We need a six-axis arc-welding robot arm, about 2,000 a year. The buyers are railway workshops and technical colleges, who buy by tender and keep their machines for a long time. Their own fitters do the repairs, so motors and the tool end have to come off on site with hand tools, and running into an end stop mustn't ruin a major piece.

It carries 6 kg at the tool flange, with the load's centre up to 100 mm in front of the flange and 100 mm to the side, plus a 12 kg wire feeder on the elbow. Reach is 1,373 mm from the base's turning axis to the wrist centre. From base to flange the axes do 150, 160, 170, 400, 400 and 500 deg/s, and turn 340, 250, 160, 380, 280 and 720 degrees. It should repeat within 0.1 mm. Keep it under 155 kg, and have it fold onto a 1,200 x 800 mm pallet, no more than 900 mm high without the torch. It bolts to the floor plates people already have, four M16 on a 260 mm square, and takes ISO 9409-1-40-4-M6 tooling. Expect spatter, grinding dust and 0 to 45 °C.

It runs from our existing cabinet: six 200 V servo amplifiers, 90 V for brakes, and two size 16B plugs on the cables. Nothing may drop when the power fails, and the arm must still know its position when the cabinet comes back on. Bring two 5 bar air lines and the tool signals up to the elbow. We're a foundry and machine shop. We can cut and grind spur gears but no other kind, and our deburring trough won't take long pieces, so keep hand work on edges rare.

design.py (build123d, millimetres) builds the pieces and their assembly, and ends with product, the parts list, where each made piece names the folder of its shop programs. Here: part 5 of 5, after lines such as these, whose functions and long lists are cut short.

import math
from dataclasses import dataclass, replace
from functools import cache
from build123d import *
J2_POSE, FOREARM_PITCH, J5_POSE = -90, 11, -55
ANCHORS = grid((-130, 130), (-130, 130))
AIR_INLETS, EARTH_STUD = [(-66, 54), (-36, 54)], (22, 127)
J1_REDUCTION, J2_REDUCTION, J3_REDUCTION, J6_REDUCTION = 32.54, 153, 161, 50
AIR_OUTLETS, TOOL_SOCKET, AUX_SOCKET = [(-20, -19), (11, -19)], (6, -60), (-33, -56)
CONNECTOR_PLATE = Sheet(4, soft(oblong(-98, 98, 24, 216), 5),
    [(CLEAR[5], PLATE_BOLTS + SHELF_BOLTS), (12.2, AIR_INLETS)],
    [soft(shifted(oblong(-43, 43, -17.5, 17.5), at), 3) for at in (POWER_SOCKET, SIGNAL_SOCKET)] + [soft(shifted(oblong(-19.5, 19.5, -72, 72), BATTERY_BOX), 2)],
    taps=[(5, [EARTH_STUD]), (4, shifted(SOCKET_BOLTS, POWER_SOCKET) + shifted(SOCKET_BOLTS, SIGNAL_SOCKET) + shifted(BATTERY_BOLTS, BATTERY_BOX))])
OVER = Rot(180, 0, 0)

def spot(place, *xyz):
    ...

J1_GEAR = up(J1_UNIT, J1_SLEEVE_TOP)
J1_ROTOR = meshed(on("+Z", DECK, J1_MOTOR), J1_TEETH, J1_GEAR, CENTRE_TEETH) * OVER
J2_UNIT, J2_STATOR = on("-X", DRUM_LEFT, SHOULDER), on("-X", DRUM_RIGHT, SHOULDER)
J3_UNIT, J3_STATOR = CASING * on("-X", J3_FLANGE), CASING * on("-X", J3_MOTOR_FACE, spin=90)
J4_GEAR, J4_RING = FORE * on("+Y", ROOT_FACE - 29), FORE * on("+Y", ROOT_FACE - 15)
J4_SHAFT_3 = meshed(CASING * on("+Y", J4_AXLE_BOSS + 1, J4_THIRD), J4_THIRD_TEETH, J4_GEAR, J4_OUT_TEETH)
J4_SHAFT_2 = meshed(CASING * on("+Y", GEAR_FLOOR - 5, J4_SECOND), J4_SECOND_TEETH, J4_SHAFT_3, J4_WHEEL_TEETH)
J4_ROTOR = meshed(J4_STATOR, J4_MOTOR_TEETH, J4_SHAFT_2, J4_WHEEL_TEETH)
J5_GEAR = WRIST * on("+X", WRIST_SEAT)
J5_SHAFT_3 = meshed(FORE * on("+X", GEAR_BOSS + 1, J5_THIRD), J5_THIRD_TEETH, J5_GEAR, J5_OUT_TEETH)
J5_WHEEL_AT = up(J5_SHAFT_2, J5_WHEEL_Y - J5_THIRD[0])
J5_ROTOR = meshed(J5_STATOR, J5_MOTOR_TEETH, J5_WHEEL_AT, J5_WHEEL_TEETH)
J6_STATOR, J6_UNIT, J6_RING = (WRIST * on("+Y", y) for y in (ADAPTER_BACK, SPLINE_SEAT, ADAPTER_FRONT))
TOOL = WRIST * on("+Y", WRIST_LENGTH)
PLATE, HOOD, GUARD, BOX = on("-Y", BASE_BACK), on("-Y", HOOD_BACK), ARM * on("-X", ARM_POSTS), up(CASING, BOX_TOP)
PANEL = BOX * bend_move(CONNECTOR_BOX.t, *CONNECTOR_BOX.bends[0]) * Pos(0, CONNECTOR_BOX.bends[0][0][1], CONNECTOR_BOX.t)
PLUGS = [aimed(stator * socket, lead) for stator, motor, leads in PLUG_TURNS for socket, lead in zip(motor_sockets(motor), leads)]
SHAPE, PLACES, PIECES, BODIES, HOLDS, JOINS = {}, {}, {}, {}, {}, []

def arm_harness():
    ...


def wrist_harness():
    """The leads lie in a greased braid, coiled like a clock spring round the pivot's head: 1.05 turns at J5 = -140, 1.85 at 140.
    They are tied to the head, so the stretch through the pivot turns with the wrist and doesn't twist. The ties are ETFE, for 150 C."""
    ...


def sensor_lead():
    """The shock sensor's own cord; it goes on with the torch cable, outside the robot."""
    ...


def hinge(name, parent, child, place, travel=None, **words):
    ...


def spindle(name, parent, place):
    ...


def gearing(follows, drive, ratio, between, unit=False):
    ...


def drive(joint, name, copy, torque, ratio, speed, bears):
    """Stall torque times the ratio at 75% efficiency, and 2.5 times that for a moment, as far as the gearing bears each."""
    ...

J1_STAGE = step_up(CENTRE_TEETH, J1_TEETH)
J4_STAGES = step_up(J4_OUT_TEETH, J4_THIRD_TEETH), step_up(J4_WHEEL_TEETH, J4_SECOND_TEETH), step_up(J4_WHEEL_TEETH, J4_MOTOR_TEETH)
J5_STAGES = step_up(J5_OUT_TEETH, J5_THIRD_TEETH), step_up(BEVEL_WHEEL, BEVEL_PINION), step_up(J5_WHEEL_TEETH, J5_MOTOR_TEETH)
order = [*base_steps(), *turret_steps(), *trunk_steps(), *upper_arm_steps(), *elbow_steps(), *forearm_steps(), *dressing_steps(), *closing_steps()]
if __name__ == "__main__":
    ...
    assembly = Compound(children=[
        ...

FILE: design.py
        *[place * SHAPE["Upper arm"] for place in PLACES["Upper arm"]],  # Upper arm
        *[place * SHAPE["Stop"] for place in PLACES["Stop"]],  # Stop
        *[place * SHAPE["Screw M10x55"] for place in PLACES["Screw M10x55"]],  # Screw M10x55
        *[place * SHAPE["Grease plug M8"] for place in PLACES["Grease plug M8"]],  # Grease plug M8
        *[place * SHAPE["Elbow casing"] for place in PLACES["Elbow casing"]],  # Elbow casing
        *[place * SHAPE["J4 rear oil seal"] for place in PLACES["J4 rear oil seal"]],  # J4 rear oil seal
        *[place * SHAPE["J4 axle"] for place in PLACES["J4 axle"]],  # J4 axle
        *[place * SHAPE["Washer M6"] for place in PLACES["Washer M6"]],  # Washer M6
        *[place * SHAPE["Nut M6"] for place in PLACES["Nut M6"]],  # Nut M6
        *[place * SHAPE["J4 second shaft"] for place in PLACES["J4 second shaft"]],  # J4 second shaft
        *[place * SHAPE["Key 3x3x8"] for place in PLACES["Key 3x3x8"]],  # Key 3x3x8
        *[place * SHAPE["J4 wheel"] for place in PLACES["J4 wheel"]],  # J4 wheel
        *[place * SHAPE["Bearing 698 inner ring"] for place in PLACES["Bearing 698 inner ring"]],  # Bearing 698 inner ring
        *[place * SHAPE["Bearing 698 outer ring"] for place in PLACES["Bearing 698 outer ring"]],  # Bearing 698 outer ring
        *[place * SHAPE["Thrust washer"] for place in PLACES["Thrust washer"]],  # Thrust washer
        *[place * SHAPE["J4 third shaft"] for place in PLACES["J4 third shaft"]],  # J4 third shaft
        *[place * SHAPE["Key 2x2x8"] for place in PLACES["Key 2x2x8"]],  # Key 2x2x8
        *[place * SHAPE["J4 third wheel"] for place in PLACES["J4 third wheel"]],  # J4 third wheel
        *[place * SHAPE["Needle cage"] for place in PLACES["Needle cage"]],  # Needle cage
        *[place * SHAPE["Dowel 5x12"] for place in PLACES["Dowel 5x12"]],  # Dowel 5x12
        *[place * SHAPE["Diamond pin 5x12"] for place in PLACES["Diamond pin 5x12"]],  # Diamond pin 5x12
        *[place * SHAPE["O ring 75"] for place in PLACES["O ring 75"]],  # O ring 75
        *[place * SHAPE["Medium motor stator"] for place in PLACES["Medium motor stator"]],  # Medium motor stator
        *[place * SHAPE["Medium motor rotor"] for place in PLACES["Medium motor rotor"]],  # Medium motor rotor
        *[place * SHAPE["Medium motor brake"] for place in PLACES["Medium motor brake"]],  # Medium motor brake
        *[place * SHAPE["Medium motor pulse coder"] for place in PLACES["Medium motor pulse coder"]],  # Medium motor pulse coder
        *[place * SHAPE["J4 pinion"] for place in PLACES["J4 pinion"]],  # J4 pinion
        *[place * SHAPE["Washer M5"] for place in PLACES["Washer M5"]],  # Washer M5
        *[place * SHAPE["Screw M6x14"] for place in PLACES["Screw M6x14"]],  # Screw M6x14
        *[place * SHAPE["O ring 120"] for place in PLACES["O ring 120"]],  # O ring 120
        *[place * SHAPE["J3 reducer case"] for place in PLACES["J3 reducer case"]],  # J3 reducer case
        *[place * SHAPE["J3 reducer carrier"] for place in PLACES["J3 reducer carrier"]],  # J3 reducer carrier
        *[place * SHAPE["Screw M6x30"] for place in PLACES["Screw M6x30"]],  # Screw M6x30
        *[place * SHAPE["J3 motor stator"] for place in PLACES["J3 motor stator"]],  # J3 motor stator
        *[place * SHAPE["J3 motor rotor"] for place in PLACES["J3 motor rotor"]],  # J3 motor rotor

        *[place * SHAPE["J3 motor brake"] for place in PLACES["J3 motor brake"]],  # J3 motor brake
        *[place * SHAPE["J3 motor pulse coder"] for place in PLACES["J3 motor pulse coder"]],  # J3 motor pulse coder
        *[place * SHAPE["J3 reducer input"] for place in PLACES["J3 reducer input"]],  # J3 reducer input
        *[place * SHAPE["Screw M10x45"] for place in PLACES["Screw M10x45"]],  # Screw M10x45
        *[place * SHAPE["Forearm"] for place in PLACES["Forearm"]],  # Forearm
        *[place * SHAPE["J5 oil seal"] for place in PLACES["J5 oil seal"]],  # J5 oil seal
        *[place * SHAPE["Wrist housing"] for place in PLACES["Wrist housing"]],  # Wrist housing
        *[place * SHAPE["J5 final gear"] for place in PLACES["J5 final gear"]],  # J5 final gear
        *[place * SHAPE["J5 retainer"] for place in PLACES["J5 retainer"]],  # J5 retainer
        *[place * SHAPE["J5 bearing inner ring"] for place in PLACES["J5 bearing inner ring"]],  # J5 bearing inner ring
        *[place * SHAPE["J5 bearing outer ring"] for place in PLACES["J5 bearing outer ring"]],  # J5 bearing outer ring
        *[place * SHAPE["J5 sleeve"] for place in PLACES["J5 sleeve"]],  # J5 sleeve
        *[place * SHAPE["Button screw M3x8"] for place in PLACES["Button screw M3x8"]],  # Button screw M3x8
        *[place * SHAPE["Spring pin 4x20"] for place in PLACES["Spring pin 4x20"]],  # Spring pin 4x20
        *[place * SHAPE["Button screw M4x25"] for place in PLACES["Button screw M4x25"]],  # Button screw M4x25
        *[place * SHAPE["Bearing 6707 inner ring"] for place in PLACES["Bearing 6707 inner ring"]],  # Bearing 6707 inner ring
        *[place * SHAPE["Bearing 6707 outer ring"] for place in PLACES["Bearing 6707 outer ring"]],  # Bearing 6707 outer ring
        *[place * SHAPE["J5 pivot"] for place in PLACES["J5 pivot"]],  # J5 pivot
        *[place * SHAPE["Dowel 4x10"] for place in PLACES["Dowel 4x10"]],  # Dowel 4x10
        *[place * SHAPE["Diamond pin 4x10"] for place in PLACES["Diamond pin 4x10"]],  # Diamond pin 4x10
        *[place * SHAPE["J5 gear carrier"] for place in PLACES["J5 gear carrier"]],  # J5 gear carrier
        *[place * SHAPE["Carrier seal"] for place in PLACES["Carrier seal"]],  # Carrier seal
        *[place * SHAPE["J5 wheel"] for place in PLACES["J5 wheel"]],  # J5 wheel
        *[place * SHAPE["Bevel pinion"] for place in PLACES["Bevel pinion"]],  # Bevel pinion
        *[place * SHAPE["Bevel shim"] for place in PLACES["Bevel shim"]],  # Bevel shim
        *[place * SHAPE["Bearing spacer"] for place in PLACES["Bearing spacer"]],  # Bearing spacer
        *[place * SHAPE["Retaining clip"] for place in PLACES["Retaining clip"]],  # Retaining clip
        *[place * SHAPE["Shaft washer"] for place in PLACES["Shaft washer"]],  # Shaft washer
        *[place * SHAPE["Button screw M3x6"] for place in PLACES["Button screw M3x6"]],  # Button screw M3x6
        *[place * SHAPE["J5 motor stator"] for place in PLACES["J5 motor stator"]],  # J5 motor stator
        *[place * SHAPE["J5 motor rotor"] for place in PLACES["J5 motor rotor"]],  # J5 motor rotor
        *[place * SHAPE["J5 motor brake"] for place in PLACES["J5 motor brake"]],  # J5 motor brake
        *[place * SHAPE["J5 motor pulse coder"] for place in PLACES["J5 motor pulse coder"]],  # J5 motor pulse coder
        *[place * SHAPE["J5 pinion"] for place in PLACES["J5 pinion"]],  # J5 pinion
        *[place * SHAPE["Set screw M3x4"] for place in PLACES["Set screw M3x4"]],  # Set screw M3x4
        *[place * SHAPE["Screw M5x35"] for place in PLACES["Screw M5x35"]],  # Screw M5x35
        *[place * SHAPE["J5 third shaft"] for place in PLACES["J5 third shaft"]],  # J5 third shaft
        *[place * SHAPE["Bevel wheel"] for place in PLACES["Bevel wheel"]],  # Bevel wheel
        *[place * SHAPE["Bevel thrust washer"] for place in PLACES["Bevel thrust washer"]],  # Bevel thrust washer
        *[place * SHAPE["J5 axle"] for place in PLACES["J5 axle"]],  # J5 axle
        *[place * SHAPE["Gear cover"] for place in PLACES["Gear cover"]],  # Gear cover
        *[place * SHAPE["Screw M4x12"] for place in PLACES["Screw M4x12"]],  # Screw M4x12
        *[place * SHAPE["Flush plug M6"] for place in PLACES["Flush plug M6"]],  # Flush plug M6
        *[place * SHAPE["Setting pin"] for place in PLACES["Setting pin"]],  # Setting pin
        *[place * SHAPE["Plain washer M5"] for place in PLACES["Plain washer M5"]],  # Plain washer M5
        *[place * SHAPE["Gear lid"] for place in PLACES["Gear lid"]],  # Gear lid
        *[place * SHAPE["Button screw M4x10"] for place in PLACES["Button screw M4x10"]],  # Button screw M4x10
        *[place * SHAPE["J6 adapter"] for place in PLACES["J6 adapter"]],  # J6 adapter
        *[place * SHAPE["Tool flange"] for place in PLACES["Tool flange"]],  # Tool flange
        *[place * SHAPE["J6 bearing inner ring"] for place in PLACES["J6 bearing inner ring"]],  # J6 bearing inner ring
        *[place * SHAPE["J6 bearing outer ring"] for place in PLACES["J6 bearing outer ring"]],  # J6 bearing outer ring
        *[place * SHAPE["Spring pin 3x16"] for place in PLACES["Spring pin 3x16"]],  # Spring pin 3x16
        *[place * SHAPE["Screw M4x16"] for place in PLACES["Screw M4x16"]],  # Screw M4x16
        *[place * SHAPE["Flexspline"] for place in PLACES["Flexspline"]],  # Flexspline
        *[place * SHAPE["Circular spline"] for place in PLACES["Circular spline"]],  # Circular spline
        *[place * SHAPE["Screw M3x14"] for place in PLACES["Screw M3x14"]],  # Screw M3x14
        *[place * SHAPE["Flush plug M5"] for place in PLACES["Flush plug M5"]],  # Flush plug M5
        *[place * SHAPE["Screw M3x20"] for place in PLACES["Screw M3x20"]],  # Screw M3x20
        *[place * SHAPE["J6 motor stator"] for place in PLACES["J6 motor stator"]],  # J6 motor stator
        *[place * SHAPE["J6 motor rotor"] for place in PLACES["J6 motor rotor"]],  # J6 motor rotor
        *[place * SHAPE["J6 motor brake"] for place in PLACES["J6 motor brake"]],  # J6 motor brake
        *[place * SHAPE["J6 motor pulse coder"] for place in PLACES["J6 motor pulse coder"]],  # J6 motor pulse coder
        *[place * SHAPE["Wave generator"] for place in PLACES["Wave generator"]],  # Wave generator
        *[place * SHAPE["Screw M3x8"] for place in PLACES["Screw M3x8"]],  # Screw M3x8
        *[place * SHAPE["Screw M5x25"] for place in PLACES["Screw M5x25"]],  # Screw M5x25
        *[place * SHAPE["Wrist clip"] for place in PLACES["Wrist clip"]],  # Wrist clip
        *[place * SHAPE["Wear ring"] for place in PLACES["Wear ring"]],  # Wear ring
        *[place * SHAPE["J4 cover"] for place in PLACES["J4 cover"]],  # J4 cover
        *[place * SHAPE["J4 front oil seal"] for place in PLACES["J4 front oil seal"]],  # J4 front oil seal
        *[place * SHAPE["J4 bearing inner ring"] for place in PLACES["J4 bearing inner ring"]],  # J4 bearing inner ring
        *[place * SHAPE["J4 bearing outer ring"] for place in PLACES["J4 bearing outer ring"]],  # J4 bearing outer ring
        *[place * SHAPE["J4 output gear"] for place in PLACES["J4 output gear"]],  # J4 output gear
        *[place * SHAPE["Spring pin 5x40"] for place in PLACES["Spring pin 5x40"]],  # Spring pin 5x40
        *[place * SHAPE["Screw M5x40"] for place in PLACES["Screw M5x40"]],  # Screw M5x40
        *[place * SHAPE["J4 pipe"] for place in PLACES["J4 pipe"]],  # J4 pipe
        *[place * SHAPE["Arm guard"] for place in PLACES["Arm guard"]],  # Arm guard
        *[place * SHAPE["Box cheek"] for place in PLACES["Box cheek"]],  # Box cheek
        *[place * SHAPE["Connector box"] for place in PLACES["Connector box"]],  # Connector box
        *[place * SHAPE["Tool socket"] for place in PLACES["Tool socket"]],  # Tool socket
        *[place * SHAPE["Socket nut"] for place in PLACES["Socket nut"]],  # Socket nut
        *[place * SHAPE["Aux socket"] for place in PLACES["Aux socket"]],  # Aux socket
        *[place * SHAPE["Elbow bracket"] for place in PLACES["Elbow bracket"]],  # Elbow bracket
        *[place * SHAPE["Clinch nut M5"] for place in PLACES["Clinch nut M5"]],  # Clinch nut M5
        *[place * SHAPE["Screw M8x16"] for place in PLACES["Screw M8x16"]],  # Screw M8x16
        *[place * SHAPE["Cable clip"] for place in PLACES["Cable clip"]],  # Cable clip
        *[place * SHAPE["Cover gasket"] for place in PLACES["Cover gasket"]],  # Cover gasket
        *[place * SHAPE["Gasket limiter"] for place in PLACES["Gasket limiter"]],  # Gasket limiter
        *[place * SHAPE["Cable cover"] for place in PLACES["Cable cover"]],  # Cable cover
        *[place * SHAPE["Torch flange"] for place in PLACES["Torch flange"]],  # Torch flange
        *[place * SHAPE["Shock sensor"] for place in PLACES["Shock sensor"]],  # Shock sensor
        *[place * SHAPE["Anchor washer"] for place in PLACES["Anchor washer"]],  # Anchor washer
        *[place * SHAPE["Anchor screw"] for place in PLACES["Anchor screw"]],  # Anchor screw
        *[place * SHAPE["Thread cap"] for place in PLACES["Thread cap"]],  # Thread cap
    ])

    product = {
        "name": "Six-axis arc-welding robot",
        "yearly": 2000,
        "pieces": PIECES,
        "bodies": BODIES,
        "joins": JOINS,
        "joints": [
            hinge("J1", "base", "turret", J1_GEAR, [-170, 170]),
            hinge("J2", "turret", "upper arm", J2_UNIT, [-90 - J2_POSE, 160 - J2_POSE]),
            hinge("J3", "upper arm", "casing", J3_UNIT * OVER, [-3, 180]),
            hinge("J4", "casing", "forearm", J4_RING, [-190, 190]),
            hinge("J5", "forearm", "wrist", J5_GEAR, [-140 - J5_POSE, 140 - J5_POSE]),
            hinge("J6", "wrist", "flange", J6_RING, [-360, 360], after={"J3": 20}),  # folded, the torch mount lies close to the turret
            spindle("J1 centre gear", "turret", J1_GEAR), spindle("J1 rotor", "turret", J1_ROTOR * OVER),
            spindle("J2 rotor", "turret", J2_STATOR), spindle("J3 rotor", "casing", J3_STATOR),
            spindle("J4 third shaft", "casing", J4_SHAFT_3), spindle("J4 second shaft", "casing", J4_SHAFT_2), spindle("J4 rotor", "casing", J4_ROTOR),
            spindle("J5 third shaft", "forearm", J5_SHAFT_3), spindle("J5 second shaft", "forearm", J5_WHEEL_AT), spindle("J5 rotor", "forearm", J5_ROTOR),
            spindle("J6 rotor", "wrist", J6_STATOR),
        ],
        "couples": [
            gearing("J1 centre gear", "J1", J1_REDUCTION, ["J1 reducer input-1", "J1 reducer carrier-1"], unit=True),
            gearing("J1 rotor", "J1 centre gear", -J1_STAGE, ["J1 pinion-1", "Centre gear-1"]),
            gearing("J2 rotor", "J2", J2_REDUCTION, ["J2 reducer input-1", "J2 reducer carrier-1"], unit=True),
            gearing("J3 rotor", "J3", J3_REDUCTION, ["J3 reducer input-1", "J3 reducer carrier-1"], unit=True),
            gearing("J4 third shaft", "J4", -J4_STAGES[0], ["J4 third shaft-1", "J4 output gear-1"]),
            gearing("J4 second shaft", "J4 third shaft", -J4_STAGES[1], ["J4 second shaft-1", "J4 third wheel-1"]),
            gearing("J4 rotor", "J4 second shaft", -J4_STAGES[2], ["J4 pinion-1", "J4 wheel-1"]),
            gearing("J5 third shaft", "J5", -J5_STAGES[0], ["J5 third shaft-1", "J5 final gear-1"]),
            gearing("J5 second shaft", "J5 third shaft", J5_STAGES[1], ["Bevel pinion-1", "Bevel wheel-1"]),
            gearing("J5 rotor", "J5 second shaft", -J5_STAGES[2], ["J5 pinion-1", "J5 wheel-1"]),
            gearing("J6 rotor", "J6", -J6_REDUCTION, ["Wave generator-1", "Flexspline-1"], unit=True),
        ],
        "drives": [
            drive("J1", "Large motor", 1, 4, J1_REDUCTION * J1_STAGE, 150, (490, 1225)),
            drive("J2", "Large motor", 2, 4, J2_REDUCTION, 160, (490, 1225)),  # 4080 rpm at top speed
            drive("J3", "J3 motor", 1, 1.4, J3_REDUCTION, 170, (167, 412)),
            drive("J4", "Medium motor", 1, 1, math.prod(J4_STAGES), 400, (35, 60)),  # the amplifier's limits; teeth and needle cages bear the motor's full peak
            drive("J5", "J5 motor", 1, 0.65, math.prod(J5_STAGES), 400, (18, 29)),  # likewise
            drive("J6", "J6 motor", 1, 0.35, J6_REDUCTION, 500, (16, 34)),  # 4170 rpm at top speed
        ],
        "tools": [{"on": "Tool flange-1", "at": spot(TOOL), "payload_kg": 6}],
        "carries": [{"on": ["Tool flange-1"], "newtons": 59}, {"on": ["Elbow casing-1"], "newtons": 118}],
        "harnesses": [arm_harness(), wrist_harness(), sensor_lead()],
        "order": order,
        "show": [
            {"move": {"J2": 80, "J3": 65, "J5": -20}, "seconds": 1.3},
            {"move": {"J1": -35, "J2": 128, "J3": 85, "J4": 35, "J5": 5, "J6": -90}, "seconds": 1.2},
            {"move": {"J1": 0, "J2": 112, "J3": 62, "J4": 0, "J5": 5, "J6": 0}, "seconds": 1.1, "steady": True},
            {"move": {"J1": 35, "J2": 128, "J3": 85, "J4": -35, "J5": 5, "J6": 90}, "seconds": 1.1, "steady": True},
            {"move": {"J1": 20, "J2": 85, "J3": 95, "J4": -120, "J5": 110, "J6": 270}, "seconds": 1.2},
            {"move": {"J1": 0, "J2": 0, "J3": 0, "J4": 0, "J5": 0, "J6": 0}, "seconds": 1.5},
        ],
        "stands": False,
        "mounted": ["Base-1", *(f"Anchor screw-{k + 1}" for k in range(len(ANCHORS)))],
        "spec": {"grams": 139000, "volts": 200, "mates": [["Tool flange-1", "PCD 40"]],  # 138 kg, and 1 kg of torch mount
                 "flows": [{"of": "air", "bar": 5, "in": spot(PLATE, *inlet, CONNECTOR_PLATE.t + 12), "out": spot(PANEL, *outlet, 12), "bore": 4} for inlet, outlet in zip(AIR_INLETS, AIR_OUTLETS)]},
    }
